Subject: Integrated servo motor, 12,000 a year

We build feed and transfer axes for a large maker of packaging machines. We need a small integrated servo motor: brushless motor, encoder, drive and EtherCAT interface in one body, with no gearbox or brake inside.

It must give 0.23 N m lasting at 4,000 rpm, and 0.6 N m for up to 3 s at low speed. Motor and logic are fed separately with 12 to 75 V DC; we need full power from 48 V. The shaft bears 111 N across, 5 mm from its end, and 27 N along it either way. We need at least 10,000 counts a turn.

The face is NEMA 17: M3 on a 31 mm square, with our screws entering 4 mm, and a pilot 22 mm across and 2 mm high. The shaft is 8 mm, 24 mm long, with a flat 0.5 mm deep and 18 mm long. Motors stand side by side at 50 mm. Behind the face there is 85 mm, power and network plugs and their cables included, and the body may be 70 mm high. It may weigh 550 g.

Power and the two network ports take Micro-Fit 3.0 plugs, 2 x 2. I/O takes a six-pole Pico-Lock 1.5 plug and service a USB-C plug; these two may stand above the body. The back must take a 40 mm fan, which may reach beyond the 85 mm, and an earth lug on a #6-32 screw.

It works from -40 to 70 °C, with the full lasting torque up to 40 °C on our plate, which takes heat away at 1.7 K/W. We ask for IP50 with the I/O port blanked and IP40 with it in use.

Our terms with the customer are reopened every year, and they look at every line stoppage and return. So the motor must go together without shims or sorted parts, and its electronics must be exchangeable without disturbing the rotor.

The designer's answer:

## What 85 mm has to hold

0.23 N m at 4,000 rpm is 0.23 x 419 = 96 W. The face fixes a motor about 42 mm square. Behind it must fit the winding, two bearings, an encoder, a bridge, the network's electronics and five connectors, with cables.

The hard cases are the lasting torque at 40 °C, the 111 N side load 19 mm ahead of the face, and the plugs inside the 85 mm.

## Where the drive and its plugs go

| Choice | Option | Result |
|---|---|---|
| Drive | Boards lying on top of the stator | Height fits, but the encoder needs a third board and a cable at the shaft's end, and the bridge sits on the hot stack |
| Drive | **Boards across the rear** | One board carries connectors and encoder reader; the bridge gets its own finned cover |
| Plugs | Power and network facing rearward | Header mouths at 60.5 + 10.4 = 70.9 mm; 14 mm is left for plugs and cable bends |
| Plugs | **Facing forward, above the stator** | 42.3 mm between header mouths and face |
| Motor | Toothed rotor with 50 pole pairs | 3,333 Hz at 4,000 rpm |
| Motor | **Ten magnets on the rotor** | 333 Hz |
| Encoder | Magnet on the shaft's end | A phase pin at 19 mm with 7.8 A crest adds 82 µT; against a 50 mT magnet that is up to 0.0016 rad, or three counts |
| Encoder | **Reflective optical disc** | Immune to that, but needs a set gap and clean assembly |

So the rear housing grows a tower, 37 mm over the axis, for three headers. I/O and USB look upward.

## Torque from a 25 mm bore

Twelve tooth coils face ten magnets, each 25 mm long. The rated shear in the gap is 0.23 / (2π x 0.0125² x 0.025) = 9.4 kPa. I estimate 0.11 N m per ampere, so 2.1 A lasting and 5.5 A peak.

Each coil has 24 turns of 0.45 mm wire. At 2.1 A that is 13 A/mm², which is high, so the slot liner is only 0.18 mm of aramid paper and the coils are varnished. At peak, 3 x 5.5² x 0.83 Ω = 75 W heats 32 g of copper by about 18 K in 3 s, or 25 K when it starts hot.

The 61 sheets are each turned a quarter from the last, which cancels the strip's wedge and grain. Twelve slots allow that.

## Bearings inside the stator's bore

The running gap is 12.5 - 12.15 = 0.35 mm. Locating the castings on the stack's outside would rely on 61 punched edges. I hone the bore instead, and let each bearing boss enter it as a 24.97 mm spigot, cut in one set-up with its bearing seat. The spigots take 2.0 and 2.2 mm of the stack's ends, so the rotor is 25 mm long in a 30.5 mm stack.

The bearing centres are 35.1 mm apart, and the side load acts 25.3 mm ahead of the front one. The rear bearing takes 111 x 25.3 / 35.1 = 80 N, and the front one 191 N. A 608 in front, 22 mm across, leaves a 1.5 mm spigot wall. A 698 sits behind. The 8 mm shaft sees 2,808 N mm / 50.3 mm³ = 56 MPa, or 168 MPa with a notch factor of 3 at the collar; stainless 303 bears about 240 MPa in lasting bending.

The rear outer ring is held both ways, so thrust can't move the encoder disc. The front one floats against a wave spring of 62 N, or 35 to 89 N over all lengths that set its room. A 27 N pull overcomes it only if the spring itself is over 22% weak, and no shims are needed.

## Setting the encoder to 0.75 mm

400 lines x 4 edges x 8 steps of interpolation give 12,800 counts. The disc's hub stands 0.6 mm off the shaft's shoulder and is bonded while a gauge on the housing's side tabs holds it. The control board later lies on those same tabs. Two dowels put its reader on the track at radius 7.2.

## Current in, heat out

There are no internal cables. Three 1 mm phase pins pass through moulded guides and the control board into funnelled sockets on the power board, 5 mm behind it. A 24-pin stacking connector joins the boards.

Six MOSFETs press through a thermal pad on the cover, which has 40 pin fins. The gap is 62.6 - 61.5 = 1.1 mm. I estimate 23 W of loss in all; through the plate that is 23 x 1.7 = 39 K, or 79 °C at the face at 40 °C ambient. The drive trips near 80 °C at the cover.

## Closing the box

One silicone gasket, 2.15 mm squeezed to 1.7, seals housing to cover, grips the headers and fills the port notches. A plug closes the USB port. At the shaft a dust ring runs 0.2 mm clear: a rubbing lip would seal better, but would add drag and wear.

## Materials and processes at 12,000 a year

| Pieces | Material | Process | What it asks of the shape |
|---|---|---|---|
| Front cap, rear housing, cover | Aluminium A380 | Die casting, painting, machining | 1° draft outside, 3° in most cores; 0.4 mm stock on machined faces |
| Laminations | Electrical steel M400-50A | Progressive stamping, stacked in the die | Eight interlocks; the last sheet pierced |
| Shaft | Stainless 303 | Turning, grinding | Steps falling from the collar |
| Rotor core | Sintered steel | Pressing, sintering, reaming | One section throughout |
| Encoder hub | Aluminium 6061-T6 | Turning | Bore and disc seat in one chucking |
| Slot insulators, pin guides | PA6-GF30 | Injection moulding | No undercuts |
| Gasket, dust ring, port plug | Silicone | Rubber moulding | Undercuts only where it can strip |
| Thermal pad | Filled silicone | Die cutting | Flat |
| Boards | FR4 | Placing, reflow | Notches for the cover's screw bosses |

Bearings, magnets, wire, pins, dowels, spring, retaining ring, code disc, connectors and screws are bought.

## Building it, and changing the drive

1. Stack, hone, insulate, wind and varnish the stator.
2. Shrink the core on the shaft, bond and wrap the magnets, and press on the front bearing.
3. Fit dowels, rear bearing and retaining ring in the housing, then the stator and pin guides.
4. Press the rotor in and add the cap. Four M3 x 40 screws clamp all; they enter the flange's threads 3.3 mm from behind, and leave 4.5 mm for the machine's screws. With a screw 0.5 mm over length, the stack 0.25 mm short and each casting 0.2 mm short it is 3.35 mm, so the screws and castings need closer length limits.
5. Bond the encoder hub, lay in the gasket, fit both boards, then the cover with its pad. Calibrate and test.

For an exchange, the fan comes off first if there is one; four cover screws and four board screws then free the electronics. Rotor and disc stay put; the new board needs calibrating.

## Check against the brief

| Target | Verdict |
|---|---|
| 0.23 N m at 4,000 rpm, 40 °C | To be tested: 79 °C at the face against a trip near 80 at the cover, so no margin without the fan. The cover's temperature has to be worked out first; the losses may have to fall |
| 0.6 N m for 3 s | To be tested; available only up to about 1,700 rpm |
| Full power from 48 V | To be tested: (15.4 + 2.4) V x √6 = 44 V between phases, before inductance; add that first, and take off turns if it passes 48 V |
| 12 to 75 V, separate feeds | To be tested; the MOSFETs are 100 V types |
| 111 N across | Shaft met, 168 MPa of 240; bearing life to be worked out for hours the buyer has yet to name |
| 27 N along | Not shown yet: 8 N of preload remains if the spring has its nominal load, and none if it is 22% weak; its maker has to confirm a closer limit |
| 10,000 counts | Met: 12,800 |
| NEMA 17 face, shaft | Sizes met as drawn; screw depth missed at worst, 3.35 mm of 4, until screws and castings get closer length limits |
| 50 mm pitch, 85 mm deep, 70 mm high | Met: 42.4 wide, 72.9 deep, 61.3 high with the USB plug |
| 550 g | Estimated at 480 g, to be weighed |
| -40 to 70 °C | To be tested; about half torque at low speed at 70 °C; at 4,000 rpm to be worked out |
| IP50, IP40 | To be tested; the shaft gap is the doubtful place, and if dust passes, the lip must rub |
| Connectors, fan, earth | Met; the fan has three screws and a rest |
| No shims or sorted parts | Met: spring and gauge take up the lengths |
| Exchangeable electronics | Met: eight screws, rotor untouched |
| EtherCAT | Not shown: its ports are drawn, but its chips and transformers aren't in the model yet and need a board layout |

Two trade-offs remain. Braking energy returns to the supply; if that can't take it, the bridge shorts the windings at 80 V, over the 75 V limit. The buyer has yet to say if it can; if not, a brake resistor is needed. The encoder must be fitted, and boards exchanged, in a clean area.

The USB port is isolated from the supply's minus. If they were joined, an open minus lead could lift a connected PC, by up to 75 V, and whoever touched it could get a shock. So an isolator stands behind the port on the control board, 2.65 mm high in the 5 mm between the boards. The PC's 5 V feeds its near side and the drive's 3.3 V its far side; the port's ground and shell join only the near side.

design.py (build123d, millimetres) builds the pieces and their assembly, and ends with product, the parts list, where each made piece names the folder of its shop programs. Its other words: bodies: what moves as one, the first standing still; joins: how the copies of a body hold; joints: a tree, each at 0 in the pose drawn; cables: drawn only; order: each copy with the way it comes from, and how far; show: about six seconds of the product at work; stands: false if it is held, hung or bolted down; mounted: what a wall, door or bench holds; in_place: wound, tied or threaded where it sits; yearly: how many are made in a year; spec: the ratings, loads, sizes and flows of such a product; drives: what moves each axis; tools: tool points with their payload; tolerances: datums, sizes and fits that matter, by piece. Part 1 of 2:

FILE: design.py
"""Integrated brushless servo motor in the NEMA 17 frame, with encoder, drive and EtherCAT interface.

Every piece is drawn about the motor's axis: z runs from the flange toward the rear, y is up, x points to the far side.
"""
from math import cos, radians, sin, sqrt, tan

from build123d import *


# ---- Frame
HALF = 21.2  # half the width of the castings at their parting lines
FLAT = 17.1  # where their sides turn into the cut corners
TOP = 37  # top of the electronics housing over the axis
LENGTH = 72.9
DRAFT, CORE_DRAFT = 1, 3
STOCK = 0.4  # on cast faces that are machined
LEAD_IN = 0.3
HOLE_PITCH = 31  # NEMA 17: four M3 on a square, pilot 22 x 2
PILOT_D, PILOT_H = 22, 2
PILOT_CUT_D = PILOT_D - 0.02
TIE_HOLES = [(i * HOLE_PITCH / 2, j * HOLE_PITCH / 2) for i, j in ((1, 1), (-1, 1), (-1, -1), (1, -1))]

# ---- Depths behind the flange
CAP_L = 7.8
SHEET, SHEETS = 0.5, 61  # the die gauges its strip, and adds or leaves out a sheet: the stack is within 0.25
STACK_L = SHEET * SHEETS
HOUSING_L = 10.7
TAB_TOP = 14.4  # from the housing's front face
GASKET_GAP = 1.7
CONTROL_T, POWER_T, BOARD_GAP = 1.6, 1.2, 5
Z_HOUSING = CAP_L + STACK_L
Z_GASKET = Z_HOUSING + HOUSING_L
Z_COVER = Z_GASKET + GASKET_GAP
Z_CONTROL = Z_HOUSING + TAB_TOP
Z_POWER = Z_CONTROL + CONTROL_T + BOARD_GAP

# ---- Stator
STACK_HALF, STACK_CORNER_D = 21, 50
MARK_AT, MARK_W, MARK_DEPTH = 3, 1.2, 0.6  # the notch that shows how each lamination lies
BORE_D, TEETH = 25, 12
TOOTH_W, SHOE_W, SHOE_AT, SLOT_FLOOR = 2.8, 4.8, 13.2, 18.1
SLOT_FLOOR_R, TIE_HOLE_D = 10, 3.4
LOCK_D, LOCK_H, LOCK_GRIP, LOCK_AT = 1.2, 0.25, 0.02, [(19.3, 0), (12.4, 18.6)]  # half-sheared interlocks, two to a side
DOWEL_D, DOWEL_L, DOWEL_DEPTH, DOWEL_GRIP, DOWEL_DRILL = 2.5, 8, 4.5, 0.02, 2.3  # ISO 2338
STATOR_DOWEL, STATOR_DOWEL_HOLE_D = (18.6, 12.4), 2.7  # it clocks the stator, and so the phase pins
LINER_T, LINER_PLAY, LINER_LAP = 0.18, 0.02, 0.8  # aramid paper, which runs on into both insulators
INSULATOR_R, INSULATOR_T, LINER_POCKET, GATE_FLAT = 19.25, 1.5, 1, 18.7
CHEEKS_H, PIN_POST_H = (3.3, 4), 3.4
PEG_D, PEG_L, PEG_R, PEG_HOLE_D, PEG_ANGLES = 1.4, 1.5, 19.5, 1.6, (60, 240)  # they set the insulators on the stack
COIL_IN, COIL_OUT, COIL_CORE, NEEDLE_LANE = 13.85, 17.5, 3.4, 1  # room for 27 turns of 0.45 wire
PIN_D, PIN_R, PIN_FOOT, PHASE_PIN_L, STAR_PIN_L = 1, 19, 0.5, 22, 5.5
PIN_HOLE_D = 1.05  # the pins are bonded in with epoxy, while a jig holds their tips
PHASE_ANGLES, STAR_ANGLE = (60, 300, 240), 120  # phases U, V, W
GUIDE_HOLE_D, GUIDE_GRIP, GUIDE_D, GUIDE_SEAT, GUIDE_SEAT_D = 3, 0.05, 3.8, 7.5, 4  # rigid bushes for the phase pins
GUIDE_BORE, GUIDE_MOUTH, GUIDE_LAND, GUIDE_TOP = 1.1, 1.4, 2, TAB_TOP - 0.3
WINDING_R, WINDING_DEPTH, LOBE_R = 19.6, 5.2, 2  # room for the end turns in both castings
STAR_POCKET_D, STAR_POCKET_DEPTH = GUIDE_SEAT_D, 6.7  # room in the rear housing for the star pin with its three wraps

# ---- Rotor and bearings
SHAFT_D, SHAFT_OUT = 8, 24
FLAT_DEPTH, FLAT_L, FLAT_ANGLE = 0.5, 18, 35
SHAFT_PLAY, JOURNAL_GRIP = 0.01, 0.004  # the output end is g6, the journals k5
CORE_GRIP, BOND_PLAY = 0.015, 0.02  # the core is shrunk on at 250 C, the encoder's hub is bonded
COLLAR_D, CORE_BORE, STUB_D = 11, 10, 5
POLES, CORE_FLAT, ROTOR_L, CORE_LEAD_IN = 10, 9.8, 25, 0.4
MAGNET_W, MAGNET_R, WRAP_T = 6, 12, 0.15
FRONT_BEARING = (22, 12.5, 7)  # 608: outside, inner ring, width
REAR_BEARING = (19, 11.5, 6)  # 698
SPIGOT_D = BORE_D - 0.03
SPIGOT_FOOT = 4.2  # how far the spigots are machined behind the stack's faces
CAP_FLOOR, SPRING_GAP = 1.2, 1.6
SPRING_OD, SPRING_ID, SPRING_T = 22, 16.4, 0.3  # it clings in the cap's bore; 62 N, and 35 to 89 N over all lengths that set its room
SHAFT_HOLE_D, RELIEF_D, RELIEF_DEPTH = 12.5, 27, 0.1
DUST_RING_D, DUST_RING_MOUTH = 20, 10
DUST_RING_T, DUST_LIP_T, DUST_LIP_D, DUST_RING_GRIP = 1.5, 0.6, 8.8, 0.4  # the lip closes to 8.4 when the ring is pressed in
DUST_NECK_D, DUST_BEAD_D, DUST_BEAD_LAND, DUST_BEAD_LEAD_IN = 12, 13.8, 0.2, 0.6  # the bead snaps in behind the cap's floor
REAR_SPIGOT_L, REAR_SEAT, REAR_HOLE_D = 2.2, 6.1, 15.5
GROOVE_D, GROOVE_W, RING_T, RING_W = 20, 1.1, 1, 2  # the groove of DIN 472 for bore 19
Z_FRONT_BEARING = CAP_FLOOR + SPRING_GAP
Z_COLLAR = Z_FRONT_BEARING + FRONT_BEARING[2]
Z_ROTOR = Z_COLLAR + 0.8
Z_REAR_BEARING = Z_HOUSING + REAR_SEAT - REAR_BEARING[2]

# ---- Encoder
DISC_D, DISC_T, TRACK_R, READER_H, READER_GAP = 18, 0.3, 7.2, 1, 0.75
DISC_BORE, HUB_D, HUB_L, HUB_PILOT_L = 8, 13, 4, 0.7
HUB_PILOT_D = DISC_BORE - 0.03
Z_DISC = Z_CONTROL - READER_H - READER_GAP - DISC_T
HUB_TRAVEL = 0.6  # the hub stands off the shaft's shoulder: a gauge on the tabs sets the disc within 0.03 while the bond cures
Z_HUB = Z_DISC - HUB_L
Z_STUB = Z_HUB - HUB_TRAVEL
Z_SHAFT_END = Z_DISC + 0.4

# ---- Rear housing, from its front face
WALL_AT, WALL_EDGE = 8.2, 0.6  # the wall round the headers, and the chamfer that runs round it and down the cheeks
CHEEK_W, CHEEK_FOOT, CHEEK_TOP = 2.5, 5.3, 31.9
WINDOW_HALF, WINDOW_LOW, WINDOW_HIGH, LATCH_HIGH = 18.3, 21.8, 31.3, 34.4
LATCH_NOTCHES = ((8.7, 14.9), (-15.2, 3.1))
TAB_HALF = 9.4
RIM, CHAMBER_FLOOR, TAB_IN = 2, 7.7, 15.2
TIE_SEAT, TIE_SEAT_D = 6.2, 6
POST_R = 2.6
TOP_POSTS = [(5, 18.2), (-5, 18.2)]  # they take the push of the three plugs
BOARD_SCREWS = [(15.9, 0), (-15.9, 0), *TOP_POSTS]
BOARD_DOWELS, DOWEL_POST_R, DOWEL_POST_TOP = [(11.8, -10.5), (-11.8, -10.5)], 2.4, 13.4  # they set the encoder's reader on its track
COVER_SCREWS = [(i * 17.8, j * 6.7) for i, j in ((1, 1), (-1, 1), (-1, -1), (1, -1))]
THREAD_DEPTH, DRILL_DEPTH = 5.2, 6.2  # M2.5

# ---- Heatsink cover, from its rim
COVER_L, PANEL_L, PANEL_FROM = 13.9, 15.9, 17
REBATE_W, REBATE_DEPTH, COVER_HOLE_D = 2, 0.45, 2.9
EDGE_R, ROOT_R = 0.8, 0.6
COVER_WALL, COVER_FLOOR, COVER_BOSS_R = 1.5, 2, 2.7
BOSS_D, FAN_PITCH, FAN_HOLE_D, FAN_HOLE_DEPTH = 6, 32, 3.15, 10.2  # 40 mm fan, #6 thread-cutting screws
FAN_BOSSES = [(i * FAN_PITCH / 2, j * FAN_PITCH / 2) for i, j in ((-1, -1), (1, -1), (1, 1))]
BOSS_END_H = 0.7  # the closed ends of the bosses, inside the cover
FAN_REST, SMALL_BOSS_D = (-16, 13.4), 5.6  # under the fan's fourth corner, which takes no screw
EARTH_BOSS, EARTH_DEPTH = (12, 28), 7  # #6-32 thread-forming screw, with its lug clear of the fan
FIN_D, FIN_PITCH, FIN_TOP = 2.6, 4.4, 18.6  # pin fins
IO_AT, IO_NOTCH, IO_W, IO_H, IO_MOUTH = 9.3, 15.8, 12.8, 2, 36.1  # Molex Pico-Lock 1.5, six poles; the plug's side locks stand above the cover
USB_AT, USB_NOTCH, USB_W, USB_H, USB_L, USB_MOUTH = -9.2, 10.4, 8.94, 3.26, 7.35, 36.5  # USB Type-C receptacle
PORT_FROM = Z_CONTROL + CONTROL_T - Z_COVER
PORT_PLAY, TAB_PLAY, NOTCH_LEAD_IN = 0.3, 0.9, 0.4
PORTS = [(IO_AT, IO_NOTCH, 0), (USB_AT, USB_NOTCH, USB_H)]
USB_POCKET, USB_POCKET_W, USB_POCKET_L = 36.55, 14, 8.6  # room for the moulding of a USB-C plug, 12.35 x 6.5

# ---- Gasket, headers and boards
GASKET_T, PAD_H = 2.15, 1.5  # 21% squeeze; the pad stands in the housing's window
GASKET_GRIP = 0.15  # a side, in the window, round the headers and in the cover's notches
PAD_TAPER, HEADER_LIP, HEADER_FUNNEL = 12, 1, 15  # the pad leads into the window, and the headers into its lips
HEADER_W, HEADER_L, HEADER_PITCH, HEADER_Y, POLE_PITCH = 6.9, 10.4, 12, 26.3, 3  # they take Micro-Fit 3.0 plugs, 2 x 2
HEADERS = [HEADER_PITCH, 0, -HEADER_PITCH]
LAMP_WINDOWS = [(13.1, 32.9), (1.3, 32.9)]
PLUG_W, PLUG_L, PLUG_H = 13, 6.8, 3.4
BOARD_HALF, BOARD_TOP = 19.1, 35
IO_TONGUE_W, IO_TONGUE_TOP = 14.6, IO_MOUTH + 0.25  # the control board carries the I/O header up into the cover's wall
BOARD_HOLE_D, PIN_PASS_D, DOWEL_PASS_D, DOWEL_SLOT_L = 2.7, 2.2, 2.55, 3.1
SOCKET_D, FUNNEL_D, FUNNEL_L, SPACER_D = 1.6, 2.6, 2, 5
STACKER_AT, STACKER_ROWS, STACKER_PITCH, STACKER_BASE = (9.9, 24.3), 12, 1.27, 1.6
COUPLERS = [(9.55, 7.1), (12.75, 7.1)]  # the optocouplers of the two I/O points, on both sides of the control board
COUPLER_ROOM, COUPLER_WEB = (7, 5.6), 1  # the gasket's web is this low under the outer one
ISOLATOR_AT, ISOLATOR, ISOLATOR_SPAN = (-13.2, 22.7), (10.3, 7.5, 2.65), 10.3  # SOIC-16 wide, between the USB socket and the drive
FET_W, FET_H = 3.3, 1
BRIDGES = (-8, 0, 8)  # phases W, U, V
FET_ROWS = (2.2, -2.2)  # high side, low side
THERMAL_PAD = (22, 10, 1.5)  # soft gap filler, squeezed to 1.1 between the transistors and the cover's floor
Z_FET = Z_POWER + POWER_T
Z_FLOOR = Z_COVER + COVER_L - COVER_FLOOR


# ---- Sketch helpers
def polar(r, angle):
    return r * cos(radians(angle)), r * sin(radians(angle))


def turned(x, y, angle):
    return tuple(Vector(x, y).rotate(Axis.Z, angle))[:2]


PHASE_PINS = [polar(PIN_R, a) for a in PHASE_ANGLES]
STAR_PIN = polar(PIN_R, STAR_ANGLE)
PIN_SOCKETS = PHASE_PINS + [STAR_PIN]
PEG_HOLES = [polar(PEG_R, way * PEG_ANGLES[0] + 90 * k) for way in (1, -1) for k in range(4)]
STATOR_DOWEL_HOLES = [turned(*STATOR_DOWEL, 90 * k) for k in range(4)]
LOCKS = [turned(x, y, 90 * k) for x, y in LOCK_AT for k in range(4)]


def rounded(corners):
    """A face through corners (x, y, radius)."""
    with BuildSketch() as face:
        Polygon([c[:2] for c in corners], align=None)
        for x, y, radius in corners:
            if radius:
                fillet(face.vertices().sort_by_distance((x, y, 0))[0], radius)
    return face.sketch


def mirrored(corners):
    """The corners of the far side, from the bottom up, and those of the near side after them."""
    return corners + [(-x, y, r) for x, y, r in reversed(corners)]


def motor_corners(half, r):
    flat = FLAT - (HALF - half) * tan(radians(22.5))
    return mirrored([(flat, -half, r), (half, -flat, r), (half, flat, r), (flat, half, r)])


def tall_corners(inset=0.0):
    r = max(2 - inset, 1.4)
    return mirrored(motor_corners(HALF - inset, r)[:2] + [(HALF - inset, TOP - inset, r)])


def slab(x0, x1, y0, y1, r):
    return rounded([(x0, y0, r), (x1, y0, r), (x1, y1, r), (x0, y1, r)])


def drafted(sketch, z0, z1, angle):
    """The sketch at z0, drawn to z1 and narrowing by the angle."""
    way = (0, 0, 1 if z1 > z0 else -1)
    with BuildPart() as prism:
        extrude(sketch.moved(Location((0, 0, z0))), amount=abs(z1 - z0), dir=way)
        draft(prism.faces().sort_by(Axis.Z)[1:-1], Plane((0, 0, z0), z_dir=way), angle)
    return prism.part


def revolved(profile):
    """A ring through points (radius, z), or (radius, z, rounding)."""
    with BuildPart() as ring:
        with BuildSketch(Plane.XZ):
            add(rounded([(*corner, 0)[:3] for corner in profile]))
        revolve(axis=Axis.Z)
    return ring.part


def drilled(d, top, depth):
    """A blind hole from top downward, with the point of a 140 degree drill."""
    return revolved([(0, top), (d / 2, top), (d / 2, top - depth), (0, top - depth - d / 2 * tan(radians(20)))])


def dowel_hole():
    """Reamed from z = 0 downward; the dowel stops on the step to the drilled end."""
    r, pilot, end = (DOWEL_D - DOWEL_GRIP) / 2, DOWEL_DRILL / 2, -DOWEL_DEPTH - 0.6
    return revolved([(0, 0), (r + LEAD_IN, 0), (r, -LEAD_IN), (r, -DOWEL_DEPTH), (pilot, -DOWEL_DEPTH), (pilot, end), (0, end - pilot * tan(radians(20)))])


def at_height(shape, z):
    return shape.edges().filter_by(lambda e: abs(e.bounding_box().min.Z - z) < 1e-3 and abs(e.bounding_box().max.Z - z) < 1e-3)


UP = (Align.CENTER, Align.CENTER, Align.MIN)
DOWN = (Align.CENTER, Align.CENTER, Align.MAX)


def winding_room(mouth, floor):
    """The ring-shaped pocket for the end turns, with a lobe at each pin socket."""
    with BuildSketch() as outline:
        Circle(WINDING_R)
        with Locations(*PIN_SOCKETS):
            Circle(LOBE_R)
        fillet(outline.vertices().filter_by(lambda v: abs(v.Y) > 1 and abs(Vector(v).length - WINDING_R) < 1e-3), 1)
    with BuildPart() as room:
        add(drafted(outline.sketch, mouth, floor, CORE_DRAFT))
        fillet(at_height(room, floor), 0.8)
    return room.part


def bearing_boss(tip, foot, seat_d, seat_floor, hole_d, hole_end):
    """The boss as cast, and the core inside it."""
    way, lean = (1 if tip > foot else -1), tan(radians(CORE_DRAFT))
    r, bore = SPIGOT_D / 2 + STOCK - 0.1, seat_d / 2 - STOCK + 0.1
    root = r + abs(tip - foot) * lean
    floor = seat_floor + way * STOCK
    with BuildPart() as boss:
        add(revolved([(0, tip), (r, tip), (root, foot + way * 0.6), (root + 0.6, foot), (0, foot)]))
    core = [(0, tip), (bore, tip), (bore - abs(tip - floor) * lean, floor, 0.8), (hole_d / 2 + abs(floor - hole_end) * lean, floor), (hole_d / 2, hole_end), (0, hole_end)]
    return boss.part, revolved(core)


# ---- Castings
def front_cap_casting():
    rim, floor = CAP_L + STOCK, CAP_L - WINDING_DEPTH
    boss, core = bearing_boss(Z_COLLAR + STOCK, floor, FRONT_BEARING[0], CAP_FLOOR, SHAFT_HOLE_D, -PILOT_H)
    with BuildPart() as cap:
        add(drafted(rounded(motor_corners(HALF, 1.2)), rim, -STOCK, DRAFT))
        chamfer(at_height(cap, -STOCK), STOCK + 0.3)
        add(revolved([(0, 0), (PILOT_D / 2 + STOCK + 0.1, 0), (PILOT_D / 2 + STOCK, -PILOT_H), (0, -PILOT_H)]))
        add(winding_room(rim, floor), mode=Mode.SUBTRACT)
        add(boss)
        add(core, mode=Mode.SUBTRACT)
    return cap.part


def spigot_cut(face, tip, seat_d, seat_floor):
    """What is machined off the stack's side of a casting: the face, the spigot, and the bearing seat with their lead-ins."""
    way = 1 if tip > face else -1
    r, seat, foot, c = SPIGOT_D / 2, seat_d / 2, face - way * SPIGOT_FOOT, way * LEAD_IN
    return revolved([(0, seat_floor), (seat, seat_floor), (seat, tip - c), (seat + LEAD_IN, tip), (r - LEAD_IN, tip), (r, tip - c), (r, foot),
                     (r + 1.5, foot), (r + 1.5, face), (30, face), (30, tip + way), (0, tip + way)])


def make_front_cap():
    r = PILOT_CUT_D / 2
    with BuildPart() as cap:
        add(front_cap_casting())
        add(spigot_cut(CAP_L, Z_COLLAR, FRONT_BEARING[0], CAP_FLOOR), mode=Mode.SUBTRACT)
        # NEMA 17 flange and pilot, with a shallow relief round the pilot's root
        add(revolved([(r - LEAD_IN, -PILOT_H), (r, LEAD_IN - PILOT_H), (r, RELIEF_DEPTH), (RELIEF_D / 2 - 0.5, RELIEF_DEPTH), (RELIEF_D / 2, 0), (30, 0), (30, -PILOT_H)]), mode=Mode.SUBTRACT)
        with Locations((0, 0, -PILOT_H)):
            Cylinder(DUST_RING_D / 2, DUST_RING_T, align=UP, mode=Mode.SUBTRACT)
        # M3 through: the user's screws may enter 4 from the front, the tie screws enter 3.3 from behind
        with Locations(*TIE_HOLES):
            Cylinder(1.5, CAP_L, align=UP, mode=Mode.SUBTRACT)
            Cone(1.5 + LEAD_IN, 1.5, LEAD_IN, align=UP, mode=Mode.SUBTRACT)
    return cap.part


def tab_outline(side, grow=0.0, out=0.0):
    """A side tab with its board post."""
    x, inner = BOARD_SCREWS[0][0], TAB_IN - grow
    with BuildSketch() as tab:
        add(rounded([(side * u, v, r) for u, v, r in mirror_y([(HALF + out, TAB_HALF + grow, 0.5), (inner, TAB_HALF + grow, 2 + grow)])]))
        with Locations((side * x, 0)):
            Circle(POST_R + grow)
        fillet(tab.vertices().filter_by(lambda v: abs(abs(v.X) - inner) < 1e-3 and abs(v.Y) < POST_R + grow), 1)
    return tab.sketch


def mirror_y(corners):
    return corners + [(x, -y, r) for x, y, r in reversed(corners)]


def chamber_outline(grow=0.0, post=0.0):
    """The encoder's chamber, between the tabs and under the top posts."""
    with BuildSketch() as chamber:
        add(rounded(motor_corners(HALF - RIM, 1.5)))
        for side in (1, -1):
            add(tab_outline(side, grow), mode=Mode.SUBTRACT)
        with Locations(*TOP_POSTS):
            Circle(POST_R + post, mode=Mode.SUBTRACT)
        sharp = lambda v: abs(abs(v.Y) - TAB_HALF - grow) < 1e-3 and abs(abs(v.X) - HALF + RIM) < 1e-3 or abs(v.Y - HALF + RIM) < 1e-3 and abs(v.X) < 12
        fillet(chamber.vertices().filter_by(sharp), 0.8)
    return chamber.sketch


def window_outline(inset=0.0):
    """The header window with the notches for the plugs' latches."""
    half, high, r = WINDOW_HALF - inset, WINDOW_HIGH - inset, 1.2 - inset
    corners = [(-half, WINDOW_LOW + inset, r), (half, WINDOW_LOW + inset, r), (half, high, r)]
    for x0, x1 in LATCH_NOTCHES:
        corners += [(x1 - inset, high, 0.6), (x1 - inset, LATCH_HIGH - inset, r), (x0 + inset, LATCH_HIGH - inset, r), (x0 + inset, high, 0.6)]
    return rounded(corners + [(-half, high, r)])


def rear_housing_casting():
    slope = (WALL_AT - CHEEK_FOOT) / (CHEEK_TOP - FLAT)
    boss, core = bearing_boss(-REAR_SPIGOT_L - STOCK, WINDING_DEPTH, REAR_BEARING[0], REAR_SEAT, REAR_HOLE_D, CHAMBER_FLOOR)
    with BuildPart() as tower:
        add(drafted(rounded(tall_corners()), HOUSING_L, 0, DRAFT))
        with BuildSketch(Plane.YZ):
            Polygon((FLAT - 2, CHEEK_FOOT - 2 * slope), (CHEEK_TOP, WALL_AT), (TOP + 1, WALL_AT), (TOP + 1, HOUSING_L), (FLAT - 2, HOUSING_L), align=None)
        extrude(amount=HALF + 1, both=True, mode=Mode.INTERSECT)
        chamfer(tower.edges().filter_by(lambda e: e.bounding_box().max.Z < WALL_AT + 0.01 and (abs(e.center().X) > HALF - 2 or e.center().Y > TOP - 2)), WALL_EDGE)
        add(drafted(slab(CHEEK_W - HALF - 0.1, HALF - CHEEK_W + 0.1, HALF - 0.3, TOP + 3, 0.8), CHEEK_FOOT, WALL_AT, CORE_DRAFT), mode=Mode.SUBTRACT)
    with BuildPart() as housing:
        add(drafted(rounded(mirrored(motor_corners(HALF, 2)[:2] + motor_corners(HALF, 1)[2:4])), HOUSING_L, -STOCK, DRAFT))
        add(tower.part)
        add(drafted(window_outline(-0.1), WALL_AT, HOUSING_L, CORE_DRAFT), mode=Mode.SUBTRACT)
        with BuildPart(mode=Mode.SUBTRACT) as chamber:
            add(drafted(chamber_outline(), HOUSING_L, CHAMBER_FLOOR, CORE_DRAFT))
            fillet(at_height(chamber, CHAMBER_FLOOR), 0.5)
        for side in (1, -1):
            add(drafted(tab_outline(side), HOUSING_L, TAB_TOP + STOCK, 2 * DRAFT))
        with Locations(*[(x, y, HOUSING_L) for x, y in TOP_POSTS]):
            Cone(POST_R, POST_R - 0.15, TAB_TOP + STOCK - HOUSING_L, align=UP)
        with Locations(*BOARD_DOWELS):
            root, top = DOWEL_POST_R + 0.2, DOWEL_POST_TOP + STOCK
            add(revolved([(0, CHAMBER_FLOOR - 1), (root + 0.55, CHAMBER_FLOOR - 1), (root + 0.55, CHAMBER_FLOOR), (root, CHAMBER_FLOOR, 0.5), (DOWEL_POST_R - 0.1, top), (0, top)]))
        add(winding_room(-STOCK, WINDING_DEPTH), mode=Mode.SUBTRACT)
        add(boss)
        add(core, mode=Mode.SUBTRACT)
    return housing.part


def make_rear_housing():
    groove_to = REAR_SEAT - REAR_BEARING[2]
    with BuildPart() as housing:
        add(rear_housing_casting())
        add(spigot_cut(0, -REAR_SPIGOT_L, REAR_BEARING[0], REAR_SEAT), mode=Mode.SUBTRACT)
        with Locations((0, 0, groove_to)):
            Cylinder(GROOVE_D / 2, GROOVE_W, align=DOWN, mode=Mode.SUBTRACT)
        with Locations((0, 0, TAB_TOP)):
            Box(50, 50, 1, align=UP, mode=Mode.SUBTRACT)
        with Locations(*[(x, y, TIE_SEAT) for x, y in TIE_HOLES]):
            Cylinder(TIE_HOLE_D / 2, TIE_SEAT, align=DOWN, mode=Mode.SUBTRACT)
            Cylinder(TIE_SEAT_D / 2, HOUSING_L, align=UP, mode=Mode.SUBTRACT)
        with Locations(*PHASE_PINS):
            r, seat = GUIDE_HOLE_D / 2, GUIDE_SEAT_D / 2
            add(revolved([(0, 0), (r, 0), (r, GUIDE_SEAT), (seat, GUIDE_SEAT), (seat, HOUSING_L), (0, HOUSING_L)]), mode=Mode.SUBTRACT)
        with Locations(STAR_PIN):
            Cylinder(STAR_POCKET_D / 2, STAR_POCKET_DEPTH, align=UP, mode=Mode.SUBTRACT)
        with Locations(*[(x, y, DOWEL_POST_TOP) for x, y in BOARD_DOWELS]):
            Cylinder(DOWEL_POST_R + 0.1, 1, align=UP, mode=Mode.SUBTRACT)
            add(dowel_hole(), mode=Mode.SUBTRACT)
        with Locations(Location((*STATOR_DOWEL, 0), (180, 0, 0))):
            add(dowel_hole(), mode=Mode.SUBTRACT)
        with Locations(*BOARD_SCREWS, *COVER_SCREWS):
            add(drilled(2.05, TAB_TOP, DRILL_DEPTH), mode=Mode.SUBTRACT)
            with Locations((0, 0, TAB_TOP)):
                Cylinder(1.25, THREAD_DEPTH, align=DOWN, mode=Mode.SUBTRACT)
    return housing.part


def fin_places():
    return [(i * FIN_PITCH, j * FIN_PITCH) for i in range(-2, 3) for j in range(-4, 4)]


def stud(root_d, tip_d, top, rounding, back=COVER_L):
    """A fin or boss on the cover's back, with a fillet at its root."""
    skirt = root_d / 2 + ROOT_R
    return revolved([(0, back - EDGE_R), (skirt, back - EDGE_R), (skirt, back), (root_d / 2, back, ROOT_R - 0.05), (tip_d / 2, top, rounding), (0, top)])


def stepped_block(outline, low, high, step_at, angle, rounding):
    """The cover's outside or its room: low under the fins, high over the converters."""
    with BuildPart() as panel:
        add(drafted(outline, 0, high, angle))
        with BuildSketch(Plane.YZ):
            toe, lean = step_at - ROOT_R, (high - low) * tan(radians(CORE_DRAFT))
            add(rounded([(-30, 0, 0), (toe, 0, 0), (toe, low, 0), (step_at, low, ROOT_R - 0.05), (step_at + lean, high, 0), (-30, high, 0)]))
        extrude(amount=30, both=True, mode=Mode.SUBTRACT)
        fillet(at_height(panel, high), rounding)
    with BuildPart() as block:
        add(drafted(outline, 0, low, angle))
        fillet(at_height(block, low), rounding)
        add(panel.part)
    return block.part


def cover_outside():
    """The cover as a solid block, with all that stands on its back."""
    side, top = HALF - COVER_L * tan(radians(DRAFT)), LENGTH - Z_COVER
    with BuildPart() as cover:
        add(stepped_block(rounded(tall_corners()), COVER_L, PANEL_L, PANEL_FROM, DRAFT, EDGE_R))
        # Guards between and over the screw heads
        for way in (1, -1):
            for y0, y1, reach in ((-3.7, 3.7, 6), (9.5, 10.8, 4)):
                with BuildPart() as guard:
                    add(drafted(slab(*sorted((way * (side - reach), way * side)), y0, y1, 0.5), COVER_L - EDGE_R, PANEL_L, 2 * DRAFT))
                    fillet(at_height(guard, PANEL_L), 0.3)
            with Locations((way * 18.8, -11.2)):
                add(stud(2.4, 1.8, COVER_L + 5.7, 0.5))
        with Locations(*fin_places()):
            add(stud(FIN_D, FIN_D - 0.6, FIN_TOP, 0.5))
        with Locations(*FAN_BOSSES):
            add(stud(BOSS_D + 0.2, BOSS_D - 0.2, top, 0.5))
        for place, back in ((FAN_REST, COVER_L), (EARTH_BOSS, PANEL_L)):
            with Locations(place):
                add(stud(SMALL_BOSS_D + 0.2, SMALL_BOSS_D - 0.2, top, 0.5, back))
    return cover.part


def notch(x0, x1, y0, y1, depth):
    """It is open toward the cover's rim, with a lead-in for the gasket's tongue or riser."""
    c = NOTCH_LEAD_IN
    with BuildPart() as cut:
        add(drafted(slab(x0, x1, y0, y1, 0.8), 0, depth, CORE_DRAFT))
        add(drafted(slab(x0 - c, x1 + c, y0 - c, y1 + c, 0.8 + c), 0, c + 0.1, 45))
    return cut.part


def cover_notches():
    """What is open toward the rim: the notches for the tabs with their rebates, the two ports, and the USB plug's pocket."""
    seat, cuts = Z_CONTROL - Z_COVER, []
    for way in (1, -1):
        cuts.append(notch(*sorted((way * 14, way * 24)), -TAB_HALF - TAB_PLAY, TAB_HALF + TAB_PLAY, seat))
        cuts.append(drafted(slab(*sorted((way * (HALF - REBATE_DEPTH), way * 24)), -TAB_HALF - REBATE_W, TAB_HALF + REBATE_W, 0.25), 0, seat + REBATE_W, 2 * DRAFT))
    for x, width, high in PORTS:
        cuts.append(notch(x - width / 2, x + width / 2, TOP - 4, TOP + 3, PORT_FROM + high + PORT_PLAY))
    half = IO_W / 2 + 2 * PORT_PLAY
    cuts.append(drafted(slab(IO_AT - half, IO_AT + half, TOP - 3.5, TOP + 2.5, 0.8), PORT_FROM, PORT_FROM + IO_H + PORT_PLAY, CORE_DRAFT))
    with BuildPart() as pocket:
        for z in (0, USB_POCKET_L):
            half = USB_POCKET_W / 2 - z * tan(radians(CORE_DRAFT))
            with BuildSketch(Plane.XY.offset(z)):
                add(slab(USB_AT - half, USB_AT + half, USB_POCKET + z * tan(radians(DRAFT)), TOP + 3, 0.25))
        loft(ruled=True)
    return cuts + [pocket.part]


def heatsink_cover_casting():
    floor, inner = COVER_L - COVER_FLOOR, HALF - COVER_WALL
    with BuildSketch() as outline:
        add(rounded(tall_corners(COVER_WALL)))
        for x, y in COVER_SCREWS:
            r, way = COVER_BOSS_R, x / abs(x)
            add(slab(*sorted((x - way * r, way * 24)), y - r + 0.1, y + r - 0.1, r - 0.2), mode=Mode.SUBTRACT)
        fillet(outline.vertices().filter_by(lambda v: abs(abs(v.X) - inner) < 1e-3 and abs(v.Y) < 12), 1.4)
    with BuildPart() as room:
        add(stepped_block(outline.sketch, floor, PANEL_L - COVER_FLOOR, PANEL_FROM + COVER_FLOOR, 1.5 * DRAFT, 0.5))
        # The closed ends of the fan bosses and the earth boss
        with Locations(*[(x, y, floor) for x, y in FAN_BOSSES], (*EARTH_BOSS, PANEL_L - COVER_FLOOR)):
            Cone(2.1, 2.4, BOSS_END_H, align=DOWN, mode=Mode.SUBTRACT)
    with BuildPart() as cover:
        add(cover_outside())
        add(room.part, mode=Mode.SUBTRACT)
        add(cover_notches(), mode=Mode.SUBTRACT)
        # Cored leads, which the drills follow
        with Locations(*[(x, y, LENGTH - Z_COVER) for x, y in FAN_BOSSES + [FAN_REST, EARTH_BOSS]]):
            Cone(1.2, 1.45, EARTH_DEPTH, align=DOWN, mode=Mode.SUBTRACT)
        with Locations(*[(x, y, COVER_L) for x, y in COVER_SCREWS]):
            Cone(1.15, 1.4, EARTH_DEPTH, align=DOWN, mode=Mode.SUBTRACT)
    return cover.part


def make_heatsink_cover():
    with BuildPart() as cover:
        add(heatsink_cover_casting())
        with Locations(*COVER_SCREWS):
            Cylinder(COVER_HOLE_D / 2, COVER_L, align=UP, mode=Mode.SUBTRACT)
        # Flat-bottomed, so that the bosses' closed ends keep clear of the power board's parts
        with Locations(*[(x, y, LENGTH - Z_COVER) for x, y in FAN_BOSSES]):
            Cylinder(FAN_HOLE_D / 2, FAN_HOLE_DEPTH, align=DOWN, mode=Mode.SUBTRACT)
        with Locations((*EARTH_BOSS, LENGTH - Z_COVER)):
            Cylinder(FAN_HOLE_D / 2, EARTH_DEPTH, align=DOWN, mode=Mode.SUBTRACT)
    return cover.part


# ---- Stator
def lamination_corners():
    r = STACK_CORNER_D / 2
    flat = sqrt(r * r - STACK_HALF ** 2)
    crown = r * r * sqrt(2) / (STACK_HALF + flat)
    quarter = [(STACK_HALF, flat, 3), (*polar(crown, 45), 20), (flat, STACK_HALF, 3)]
    return [(*turned(x, y, a), radius) for a in (0, 90, 180, 270) for x, y, radius in quarter]


def mark_corners():
    x, y = MARK_DEPTH - STACK_HALF, MARK_AT
    return [(x, y - MARK_W / 2, 0.25), (x, y + MARK_W / 2, 0.25), (x - 1.5, y + MARK_W / 2, 0.25), (x - 1.5, y - MARK_W / 2, 0.25)]


def slot_side(inset):
    """Shoe, flank and floor of a slot beside the tooth on the x axis."""
    return [(SHOE_AT + inset, SHOE_W / 2), (SHOE_AT + inset, TOOTH_W / 2 + inset), (SLOT_FLOOR - inset, TOOTH_W / 2 + inset)]


def both_sides(side, inset):
    """A slot's corners, from one tooth over the middle of its floor to the next tooth."""
    pitch = 360 / TEETH
    middle = polar((SLOT_FLOOR - inset) / cos(radians(pitch / 2)), pitch / 2)
    return side + [middle] + [turned(x, -y, pitch) for x, y in reversed(side)]


def slot_corners(shoes=True):
    mouth = BORE_D / 2 - 1.2
    corners = both_sides([(mouth, SHOE_W / 2), *slot_side(0)] if shoes else [(mouth, TOOTH_W / 2), slot_side(0)[-1]], 0)
    return [(x, y, SLOT_FLOOR_R if k == len(corners) // 2 else 0.25) for k, (x, y) in enumerate(corners)]


def lamination_outline():
    # The bore is punched 0.05 small and honed in the finished stack; it is drawn at its honed size
    with BuildSketch() as outline:
        add(rounded(lamination_corners()))
        add(rounded(mark_corners()), mode=Mode.SUBTRACT)
        Circle(BORE_D / 2, mode=Mode.SUBTRACT)
        with PolarLocations(0, TEETH):
            add(rounded(slot_corners()), mode=Mode.SUBTRACT)
        for diameter, places in ((TIE_HOLE_D, TIE_HOLES), (PEG_HOLE_D, PEG_HOLES), (STATOR_DOWEL_HOLE_D, STATOR_DOWEL_HOLES)):
            with Locations(*places):
                Circle(diameter / 2, mode=Mode.SUBTRACT)
    return outline.sketch


def make_stator_lamination():
    """Each interlock is a pit in front and a peg behind, which the die presses into the next sheet."""
    with BuildPart() as lamination:
        extrude(lamination_outline(), amount=SHEET)
        with Locations(*LOCKS):
            Cylinder(LOCK_D / 2, LOCK_H, align=UP, mode=Mode.SUBTRACT)
            with Locations((0, 0, SHEET)):
                Cylinder((LOCK_D + LOCK_GRIP) / 2, LOCK_H, align=UP)
    return lamination.part


def make_end_lamination():
    """The rearmost sheet is pierced at the interlocks, so that the stack ends flat and parts from the next."""
    with BuildPart() as lamination:
        extrude(lamination_outline(), amount=SHEET)
        with Locations(*LOCKS):
            Cylinder(LOCK_D / 2, SHEET, align=UP, mode=Mode.SUBTRACT)
    return lamination.part


def liner_face(inset):
    corners = both_sides(slot_side(inset), inset)
    radii = [0, 0.32 - inset, 0.32 - inset, SLOT_FLOOR_R - inset, 0.32 - inset, 0.32 - inset, 0]
    return [(x, y, r) for (x, y), r in zip(corners, radii)]


def make_slot_liner():
    """It lies round the slot from shoe to shoe, and ends in the pockets of the two insulators."""
    with BuildPart() as liner:
        extrude(rounded(liner_face(LINER_PLAY) + liner_face(LINER_PLAY + LINER_T)[::-1]), amount=STACK_L + 2 * LINER_LAP, dir=(0, 0, 1))
    return liner.part


def liner_pockets():
    """The slots go on into the insulator, whose rim then covers each liner's end."""
    with BuildPart() as pockets:
        with BuildSketch(), PolarLocations(0, TEETH):
            add(rounded(slot_corners(shoes=False)))
        extrude(amount=LINER_POCKET)
    return pockets.part


def slot_room():
    """An insulator's opening for the wire, open toward the bore."""
    near, far, floor_inset = COIL_IN - 0.05, COIL_OUT + 0.05, SLOT_FLOOR - COIL_OUT - 0.05
    side = [(BORE_D / 2 - 0.5, SHOE_W / 2), (near, SHOE_W / 2), (near, COIL_CORE / 2), (far, COIL_CORE / 2)]
    return rounded([(x, y, 0.2) for x, y in both_sides(side, floor_inset)])


def make_slot_insulator():
    with BuildPart() as insulator:
        with BuildSketch():
            Circle(INSULATOR_R)
            Circle(BORE_D / 2 + 0.25, mode=Mode.SUBTRACT)
            with Locations((GATE_FLAT, 0)):
                Rectangle(1, 10, align=(Align.MIN, Align.CENTER), mode=Mode.SUBTRACT)
            with PolarLocations(0, TEETH):
                add(slot_room(), mode=Mode.SUBTRACT)
        extrude(amount=INSULATOR_T)
        add(liner_pockets(), mode=Mode.SUBTRACT)
        # The cheeks that keep each coil on its tooth
        with PolarLocations(0, TEETH):
            add(drafted(slab(COIL_IN - 1, COIL_IN - 0.1, -2.3, 2.3, 0.3), INSULATOR_T, CHEEKS_H[0], DRAFT))
            add(drafted(slab(COIL_OUT + 0.1, COIL_OUT + 1.05, -3.6, 3.6, 0.3), INSULATOR_T, CHEEKS_H[1], DRAFT))
        with Locations(*PIN_SOCKETS):
            Cone(1.4, 1.3, PIN_POST_H, align=UP)
            with Locations((0, 0, PIN_FOOT)):
                Cylinder(PIN_HOLE_D / 2, CHEEKS_H[1], align=UP, mode=Mode.SUBTRACT)
        with Locations(*[polar(PEG_R, a) for a in PEG_ANGLES]):
            Cone(PEG_D / 2 - 0.1, PEG_D / 2, PEG_L, align=DOWN)
    return insulator.part


def coil_build(r):
    """How thick a coil may be at a radius, and leave the needle its lane."""
    return r * tan(radians(180 / TEETH)) - (NEEDLE_LANE + COIL_CORE) / 2


def make_coil():
    """z = 0 is the middle of the stack."""
    core_l = STACK_L + 2 * INSULATOR_T
    # 24 turns on one tooth, drawn as their envelope
    with BuildPart() as coil:
        for r in (COIL_IN, COIL_OUT):
            with BuildSketch(Plane.YZ.offset(r)):
                RectangleRounded(COIL_CORE + 2 * coil_build(r), core_l + 2 * coil_build(r), coil_build(r) + 0.2)
        loft(ruled=True)
        with BuildSketch(Plane.YZ):
            Rectangle(COIL_CORE, core_l)
        extrude(amount=SLOT_FLOOR, mode=Mode.SUBTRACT)
    return coil.part


def terminal_pin(length):
    with BuildPart() as pin:
        Cylinder(PIN_D / 2, length, align=UP)
        chamfer(pin.edges().filter_by(GeomType.CIRCLE), 0.2)
    return pin.part


def make_phase_pin():
    return terminal_pin(PHASE_PIN_L)


def make_star_pin():
    return terminal_pin(STAR_PIN_L)


def tube(outer, inner, length):
    with BuildPart() as piece:
        Cylinder(outer / 2, length, align=UP)
        Cylinder(inner / 2, length, align=UP, mode=Mode.SUBTRACT)
    return piece.part


def make_pin_guide():
    """Its shoulder lies on z = 0. The cone gathers the pin, and the land holds it just under the control board."""
    shank, r, bore = (GUIDE_HOLE_D + GUIDE_GRIP) / 2, GUIDE_D / 2, GUIDE_BORE / 2
    foot, top = WINDING_DEPTH - GUIDE_SEAT, GUIDE_TOP - GUIDE_SEAT
    return revolved([(GUIDE_MOUTH / 2, foot), (shank - 0.1, foot), (shank, foot + 0.4), (shank, 0), (r, 0), (r - 0.3, top), (bore, top), (bore, top - GUIDE_LAND)])


def make_dowel():
    r = DOWEL_D / 2
    return revolved([(0, 0), (r - 0.25, 0), (r, 0.25), (r, DOWEL_L - 0.25), (r - 0.25, DOWEL_L), (0, DOWEL_L)])


# ---- Rotor
def shaft_steps():
    """Diameter, from and to of each length of the shaft."""
    journal = SHAFT_D + JOURNAL_GRIP
    return [(SHAFT_D - SHAFT_PLAY, -SHAFT_OUT, Z_FRONT_BEARING - 0.5), (journal, Z_FRONT_BEARING - 0.5, Z_COLLAR), (COLLAR_D, Z_COLLAR, Z_ROTOR),
            (CORE_BORE + CORE_GRIP, Z_ROTOR, Z_REAR_BEARING), (journal, Z_REAR_BEARING, Z_STUB), (STUB_D - BOND_PLAY, Z_STUB, Z_SHAFT_END)]


def make_shaft():
    steps = shaft_steps()
    with BuildPart() as shaft:
        add(revolved([(0, -SHAFT_OUT), *[(d / 2, z) for d, z0, z1 in steps for z in (z0, z1)], (0, Z_SHAFT_END)]))
        for d, z in ((steps[0][0], -SHAFT_OUT), *[(d, z1) for d, z0, z1 in steps[3:]]):
            chamfer(at_height(shaft, z).filter_by(lambda e: abs(e.radius - d / 2) < 1e-3), LEAD_IN)
        with Locations((SHAFT_D / 2 - FLAT_DEPTH, 0, -SHAFT_OUT)):
            Box(2, SHAFT_D, FLAT_L, align=(Align.MIN, Align.CENTER, Align.MIN), mode=Mode.SUBTRACT)
    return shaft.part


def rotor_core_outline():
    return rounded([(*polar(CORE_FLAT / cos(radians(180 / POLES)), (k + 0.5) * 360 / POLES), 0.5) for k in range(POLES)])


def make_rotor_core():
    with BuildPart() as core:
        extrude(rotor_core_outline(), amount=ROTOR_L)
        Cylinder(CORE_BORE / 2, ROTOR_L, align=UP, mode=Mode.SUBTRACT)
        chamfer(core.edges().filter_by(GeomType.CIRCLE).filter_by(lambda e: abs(e.radius - CORE_BORE / 2) < 1e-3), CORE_LEAD_IN)
    return core.part


def make_magnet():
    with BuildPart() as magnet:
        with BuildSketch():
            Circle(MAGNET_R)
            with Locations((CORE_FLAT, 0)):
                Rectangle(5, MAGNET_W, align=(Align.MIN, Align.CENTER), mode=Mode.INTERSECT)
        extrude(amount=ROTOR_L)
    return magnet.part


def make_magnet_wrap():
    return tube(2 * (MAGNET_R + WRAP_T), 2 * MAGNET_R, ROTOR_L)


def inner_ring(outside, ring, width):
    r, bore = ring / 2, SHAFT_D / 2
    side = [(bore, 0.3), (bore + 0.3, 0), (r, 0), (r, width / 2 - 1.2), (r - 0.5, width / 2 - 0.6)]
    return revolved(side + [(x, width - z) for x, z in reversed(side)])


def outer_ring(outside, ring, width):
    # The outer ring with its shields; balls and cage are a band that runs in the inner ring's raceway
    r, land, bore = outside / 2, outside / 2 - 1.5, ring / 2 + 0.02
    side = [(bore - 0.5, width / 2 - 0.6), (bore, width / 2 - 1.2), (bore, 0.3), (land, 0.3), (land, 0), (r - 0.3, 0), (r, 0.3)]
    return revolved(side + [(x, width - z) for x, z in reversed(side)])


def make_front_bearing_inner_ring():
    return inner_ring(*FRONT_BEARING)


def make_front_bearing_outer_ring():
    return outer_ring(*FRONT_BEARING)


def make_rear_bearing_inner_ring():
    return inner_ring(*REAR_BEARING)


def make_rear_bearing_outer_ring():
    return outer_ring(*REAR_BEARING)


def make_wave_spring():
    # Three waves, 2.8 high when free, drawn only 0.2 into the bearing that they press on
    swing = (SPRING_GAP + 0.2 - SPRING_T) / 2
    heights = [swing * (1 + cos(radians(3 * a))) for a in range(0, 360, 15)]
    with BuildPart() as spring:
        rims = [Edge.make_spline([Vector(*polar(r, 15 * k), z) for k, z in enumerate(heights)], periodic=True) for r in (SPRING_ID / 2, SPRING_OD / 2)]
        add(Solid.extrude(Face.make_surface_from_curves(*rims), (0, 0, SPRING_T)))
    return spring.part


def make_retaining_ring():
    # Drawn at one width, without its lugs and their holes for the pliers
    with BuildPart() as ring:
        with BuildSketch(Plane.XZ):
            Rectangle(GROOVE_D / 2, RING_T, align=Align.MIN)
            Rectangle(GROOVE_D / 2 - RING_W, RING_T, align=Align.MIN, mode=Mode.SUBTRACT)
        revolve(axis=Axis.Z, revolution_arc=320)
    return ring.part


def make_encoder_hub():
    bore, r, pilot, end = STUB_D / 2, HUB_D / 2, HUB_PILOT_D / 2, HUB_L + HUB_PILOT_L
    return revolved([(bore + LEAD_IN, 0), (r, 0), (r, HUB_L), (pilot, HUB_L), (pilot, end - LEAD_IN), (pilot - LEAD_IN, end), (bore, end), (bore, LEAD_IN)])


def make_code_disc():
    return tube(DISC_D, DISC_BORE, DISC_T)


# ---- Seals
def make_dust_ring():
    """It lies flush in the pilot; its lip runs just clear of the shaft, and its bead holds it when the cold shrinks its rim."""
    r, mouth, lip, step = (DUST_RING_D + DUST_RING_GRIP) / 2, DUST_RING_MOUTH / 2, DUST_LIP_D / 2, DUST_RING_T - DUST_LIP_T
    neck, bead, catch = DUST_NECK_D / 2, DUST_BEAD_D / 2, PILOT_H + CAP_FLOOR
    end = catch + DUST_BEAD_LAND + DUST_BEAD_LEAD_IN
    collar = [(neck, DUST_RING_T), (neck, catch), (bead, catch), (bead, catch + DUST_BEAD_LAND), (bead - DUST_BEAD_LEAD_IN, end), (mouth, end), (mouth, DUST_RING_T)]
    return revolved([(mouth, 0), (r, 0), (r, DUST_RING_T - LEAD_IN), (r - LEAD_IN, DUST_RING_T), *collar, (lip, DUST_RING_T), (lip, step), (mouth, step)])


def gasket_front():
    """The pad that fills the header window, with the two thin panes for the lamps."""
    with BuildPart() as pad:
        add(drafted(window_outline(-GASKET_GRIP), 0, -PAD_H, PAD_TAPER))
        with Locations(*[(x, y, -PAD_H) for x, y in LAMP_WINDOWS]):
            Box(2, 1.6, 0.8, align=UP, mode=Mode.SUBTRACT)
    return pad.part


def header_opening():
    """A funnel from the rear, with a groove for the latch ramp; only the lip at the front grips the header."""
    lip = HEADER_LIP - PAD_H
    mouth = HEADER_W / 2 - GASKET_GRIP + (GASKET_T - lip) * tan(radians(HEADER_FUNNEL))
    with BuildPart() as opening:
        add(drafted(slab(-mouth, mouth, -mouth, mouth, 0), GASKET_T, lip, HEADER_FUNNEL))
        extrude(opening.faces().sort_by(Axis.Z)[0], amount=HEADER_LIP)
        with Locations((0, HEADER_W / 2, lip + 0.2)):
            Box(2, 3.2, GASKET_T + PAD_H, align=UP)
    return opening.part


def make_gasket():
    web, lip = 1.5, TOP - 0.1
    with BuildPart() as gasket:
        with BuildSketch():
            add(rounded(tall_corners(0.1)))
            add(chamber_outline(web + 0.1, 0.1), mode=Mode.SUBTRACT)
            for side in (1, -1):
                add(tab_outline(side, 0.1, 1), mode=Mode.SUBTRACT)
            with Locations(*TOP_POSTS):
                Circle(POST_R + 0.2, mode=Mode.SUBTRACT)
        extrude(amount=GASKET_T)
        with Locations((*COUPLERS[-1], COUPLER_WEB)):
            Box(*COUPLER_ROOM, GASKET_T, align=UP, mode=Mode.SUBTRACT)
        add(gasket_front())
        with Locations(*[(x, HEADER_Y) for x in HEADERS]):
            add(header_opening(), mode=Mode.SUBTRACT)
        # Tongues that wedge into the cover's port notches up to the sockets
        c = NOTCH_LEAD_IN
        for (x, width, _), outside in zip(PORTS, (lip, USB_POCKET + 0.1)):
            half, top = width / 2 + GASKET_GRIP, GASKET_GAP + PORT_FROM
            side = [(half, GASKET_GAP), (half - (top - c - GASKET_GAP) * tan(radians(CORE_DRAFT)), top - c), (half - 0.2 - c, top)]
            with BuildSketch(Plane.XZ.offset(-outside)):
                Polygon(*[(x + u, z) for u, z in side], *[(x - u, z) for u, z in reversed(side)], align=None)
            extrude(amount=outside - BOARD_TOP - 0.1)
        # The seat of the control board's tongue
        with Locations((IO_AT, IO_TONGUE_TOP + 0.05, TAB_TOP - HOUSING_L)):
            Box(IO_NOTCH + 1, 3, CONTROL_T + 1, align=(Align.CENTER, Align.MAX, Align.MIN), mode=Mode.SUBTRACT)
        # Risers that lean on each end of a tab and close the gap to the cover's notch; their tips slope away from it
        inner, outer, top = TAB_HALF - 0.2, TAB_HALF + TAB_PLAY + 0.1, TAB_TOP - HOUSING_L + 0.5
        section = [(inner, 0), (outer, 0), (outer - 0.1, top - 0.7), (outer - 0.7, top), (inner + 0.2, top), (inner, top - 0.3)]
        for i, j in ((1, 1), (-1, 1), (-1, -1), (1, -1)):
            with BuildSketch(Plane.YZ.offset(i * (HALF - 1.25))):
                Polygon(*[(j * y, z) for y, z in section][::j], align=None)
            extrude(amount=0.65, both=True)
    return gasket.part


def make_port_plug():
    """z = 0 lies in the cover's pocket; the nose points down into the USB socket, y toward the rear."""
    front, back = 2.9 - PLUG_L, 2.9
    with BuildPart() as plug:
        with BuildSketch(Plane.YZ):
            with BuildLine():
                Polyline((front, 1.4), (front, 0), (back, 0), (back - 0.1, PLUG_H), (0.8, PLUG_H))
                ThreePointArc((0.8, PLUG_H), (-1.8, 2.9), (front, 1.4))
            make_face()
        extrude(amount=PLUG_W / 2, both=True)
        add(drafted(slab(-PLUG_W / 2, PLUG_W / 2, front, back, 1.2), 0, PLUG_H, 4), mode=Mode.INTERSECT)
        with BuildSketch():
            SlotOverall(8.55, 2.75)
            SlotOverall(7.2, 1, mode=Mode.SUBTRACT)
        extrude(amount=-4.5)
    return plug.part

def thermal_pad_corners():
    w, h, _ = THERMAL_PAD
    return [(i * w / 2, j * h / 2, 1) for i, j in ((1, 1), (-1, 1), (-1, -1), (1, -1))]


def make_thermal_pad():
    with BuildPart() as pad:
        extrude(rounded(thermal_pad_corners()), amount=THERMAL_PAD[2])
    return pad.part


# ---- Boards and the parts that stand on them
def board_corners():
    """Both boards: cut corners below, and notches for the cover's four bosses."""
    x, y = COVER_SCREWS[0]
    deep, near, far, foot = x - COVER_BOSS_R - 0.6, y - COVER_BOSS_R - 0.5, y + COVER_BOSS_R + 0.5, BOARD_HALF - 2.9
    bay = [(BOARD_HALF, near, 0.5), (deep, near, 2.4), (deep, far, 2.4), (BOARD_HALF, far, 0.5)]
    return mirrored([(foot, -BOARD_HALF, 1), (BOARD_HALF, -foot, 1), *[(u, -v, r) for u, v, r in reversed(bay)], *bay, (BOARD_HALF, BOARD_TOP, 1)])


def control_corners():
    """The control board also has the tongue under the I/O header."""
    corners, far, near = board_corners(), IO_AT + IO_TONGUE_W / 2, IO_AT - IO_TONGUE_W / 2
    top = len(corners) // 2
    return corners[:top] + [(far, BOARD_TOP, 0.5), (far, IO_TONGUE_TOP, 0.3), (near, IO_TONGUE_TOP, 0.3), (near, BOARD_TOP, 0.5)] + corners[top:]


def bare_board(corners, thickness, pin_hole):
    with BuildPart() as board:
        with BuildSketch():
            add(rounded(corners))
            with Locations(*BOARD_SCREWS):
                Circle(BOARD_HOLE_D / 2, mode=Mode.SUBTRACT)
            with Locations(*PHASE_PINS):
                Circle(pin_hole / 2, mode=Mode.SUBTRACT)
        extrude(amount=thickness)
    return board.part


def make_control_board():
    with BuildPart() as board:
        add(bare_board(control_corners(), CONTROL_T, PIN_PASS_D))
        # A hole and a slot for the two dowels
        with BuildSketch():
            with Locations(BOARD_DOWELS[0]):
                Circle(DOWEL_PASS_D / 2)
            with Locations(BOARD_DOWELS[1]):
                SlotOverall(DOWEL_SLOT_L, DOWEL_PASS_D)
        extrude(amount=CONTROL_T, mode=Mode.SUBTRACT)
    return board.part


def make_power_board():
    return bare_board(board_corners(), POWER_T, SOCKET_D)


def header(keys):
    """A 2 x 2 header that stands on z = 0 and looks along -z; keys: which corners of each cavity are cut."""
    poles = [(i * POLE_PITCH / 2, j * POLE_PITCH / 2) for i, j in ((1, 1), (-1, 1), (1, -1), (-1, -1))]
    mouth, cell = -HEADER_L, 1.3
    with BuildPart() as body:
        Box(HEADER_W, HEADER_W, HEADER_L, align=DOWN)
        for (x, y), key in zip(poles, keys):
            with BuildSketch(Plane.XY.offset(mouth)) as cavity:
                with Locations((x, y)):
                    Rectangle(2 * cell, 2 * cell)
                chamfer(cavity.vertices().filter_by(lambda v: (v.Y - y) * key > 0) if abs(key) == 2 else cavity.vertices().sort_by_distance((x - 2, y + 2 * key, 0))[0], 0.6)
            extrude(amount=7, mode=Mode.SUBTRACT)
        with Locations(*[(x, y, mouth + 7) for x, y in poles]):
            Box(0.64, 0.64, 5, align=DOWN)
        with BuildSketch(Plane.YZ):
            top = HEADER_W / 2
            Polygon((top, mouth + 0.3), (top + 1.4, mouth + 2), (top + 1.4, mouth + 2.6), (top, mouth + 2.6), align=None)
        extrude(amount=0.7, both=True)
        # Solder tails and hold-down tabs
        with Locations((POLE_PITCH / 2, 0), (-POLE_PITCH / 2, 0)):
            Box(0.64, 9.6, 0.3, align=DOWN)
        Box(10, 1.2, 0.3, align=DOWN)
    return body.part


def make_power_header():
    return header((-2, -1, -2, -2))


def make_network_header():
    return header((-2, 1, -1, -2))


def make_usb_socket():
    """Its mouth lies at y = 0 and looks up."""
    with BuildPart() as socket:
        with BuildSketch(Plane.XZ):
            with Locations((0, USB_H / 2)):
                RectangleRounded(USB_W, USB_H, 1.3)
        extrude(amount=USB_L)
        with BuildSketch(Plane.XZ):
            with Locations((0, USB_H / 2)):
                SlotOverall(8.34, 2.56)
                Rectangle(6.6, 0.7, mode=Mode.SUBTRACT)
        extrude(amount=6.2, mode=Mode.SUBTRACT)
    return socket.part


def make_io_header():
    """Its mouth lies at y = 0 and looks up."""
    with BuildPart() as body:
        Box(IO_W, 6, IO_H, align=(Align.CENTER, Align.MAX, Align.MIN))
        with Locations((0, 0, 0.3)):
            Box(IO_W - 2, 4, IO_H - 0.6, align=(Align.CENTER, Align.MAX, Align.MIN), mode=Mode.SUBTRACT)
        with Locations((0, -2.6, IO_H / 2)), GridLocations(1.5, 1, 6, 1):
            Box(0.3, 2.8, 0.5)
    return body.part


def make_stacking_socket():
    with BuildPart() as body:
        Box(STACKER_ROWS * STACKER_PITCH + 0.4, 3, BOARD_GAP - STACKER_BASE, align=UP)
        with Locations((0, 0, 0.6)), GridLocations(STACKER_PITCH, STACKER_PITCH, STACKER_ROWS, 2):
            Box(0.42, 0.42, BOARD_GAP, align=UP, mode=Mode.SUBTRACT)
    return body.part


def make_stacking_header():
    with BuildPart() as body:
        Box(STACKER_ROWS * STACKER_PITCH, 3.4, STACKER_BASE - 0.2, align=DOWN)
        with GridLocations(STACKER_PITCH, STACKER_PITCH, STACKER_ROWS, 2):
            Box(0.4, 0.4, BOARD_GAP - 1, align=DOWN)
    return body.part


def make_phase_socket():
    """Its head lies under z = 0, and is a funnel toward the motor that gathers a pin from 0.85 off."""
    r, head, bore, end = SOCKET_D / 2 - 0.02, FUNNEL_D / 2, PIN_D / 2, POWER_T + 0.5
    return revolved([(bore, end), (r, end), (r, 0), (head, 0), (head, -FUNNEL_L), (head - 0.15, -FUNNEL_L), (bore, -FUNNEL_L / 2)])


def chip(width, length, height):
    with BuildPart() as body:
        Box(width, length, height, align=UP)
    return body.part


def make_mosfet():
    return chip(FET_W, FET_W, FET_H)


def make_encoder_reader():
    return chip(4, 4, READER_H)


def make_usb_isolator():
    """The upper row of leads is the PC's side, the lower row the drive's."""
    with BuildPart() as body:
        Box(*ISOLATOR, align=UP)
        with GridLocations(1.27, 1, 8, 1):
            Box(0.4, ISOLATOR_SPAN, 0.3, align=UP)
    return body.part


def make_board_spacer():
    return tube(SPACER_D, BOARD_HOLE_D, BOARD_GAP)


# ---- Screws
def screw(d, length, head, recess, depth):
    with BuildPart() as body:
        add(revolved([(0, -length), (d * 0.38, -length), (d / 2, d * 0.12 - length), (d / 2, 0), *head, (0, head[-1][1])]))
        extrude(recess.moved(Location((0, 0, head[-1][1]))), amount=-depth, mode=Mode.SUBTRACT)
    return body.part


def make_tie_screw():
    return screw(3, 40, [(2.75, 0), (2.75, 2.7), (2.5, 3)], RegularPolygon(1.25, 6, major_radius=False), 1.65)


def make_board_screw():
    return screw(2.5, 12, [(2.35, 0), (2.35, 0.2), (2.15, 0.56), (1.6, 1.1), (0.95, 1.4)], RegularPolygon(0.75, 6, major_radius=False), 0.9)


def make_cover_screw():
    with BuildSketch() as cross:
        Rectangle(2.7, 0.6)
        Rectangle(0.6, 2.7)
    return screw(2.5, 16, [(2.5, 0), (2.5, 0.9), (2.3, 1.45), (1.9, 1.85), (1.45, 2.1)], cross.sketch, 1.2)


# ---- Places
MOTOR = Plane(origin=(0, 0, HALF), x_dir=(0, 1, 0), z_dir=(1, 0, 0)).location


def at(z, x=0.0, y=0.0, turn=0.0):
    return MOTOR * Location((x, y, z), (0, 0, turn))


if __name__ == "__main__":
    lamination, liner, insulator, coil, magnet = make_stator_lamination(), make_slot_liner(), make_slot_insulator(), make_coil(), make_magnet()
    phase_pin, guide, phase_socket, mosfet = make_phase_pin(), make_pin_guide(), make_phase_socket(), make_mosfet()
    network_header, spacer, dowel = make_network_header(), make_board_spacer(), make_dowel()
    tie_screw, board_screw, cover_screw = make_tie_screw(), make_board_screw(), make_cover_screw()
    control_back = Z_CONTROL + CONTROL_T
    assembly = Compound(children=[
        at(Z_HOUSING) * make_rear_housing(),  # Rear housing-1
        at(0) * make_front_cap(),  # Front cap-1
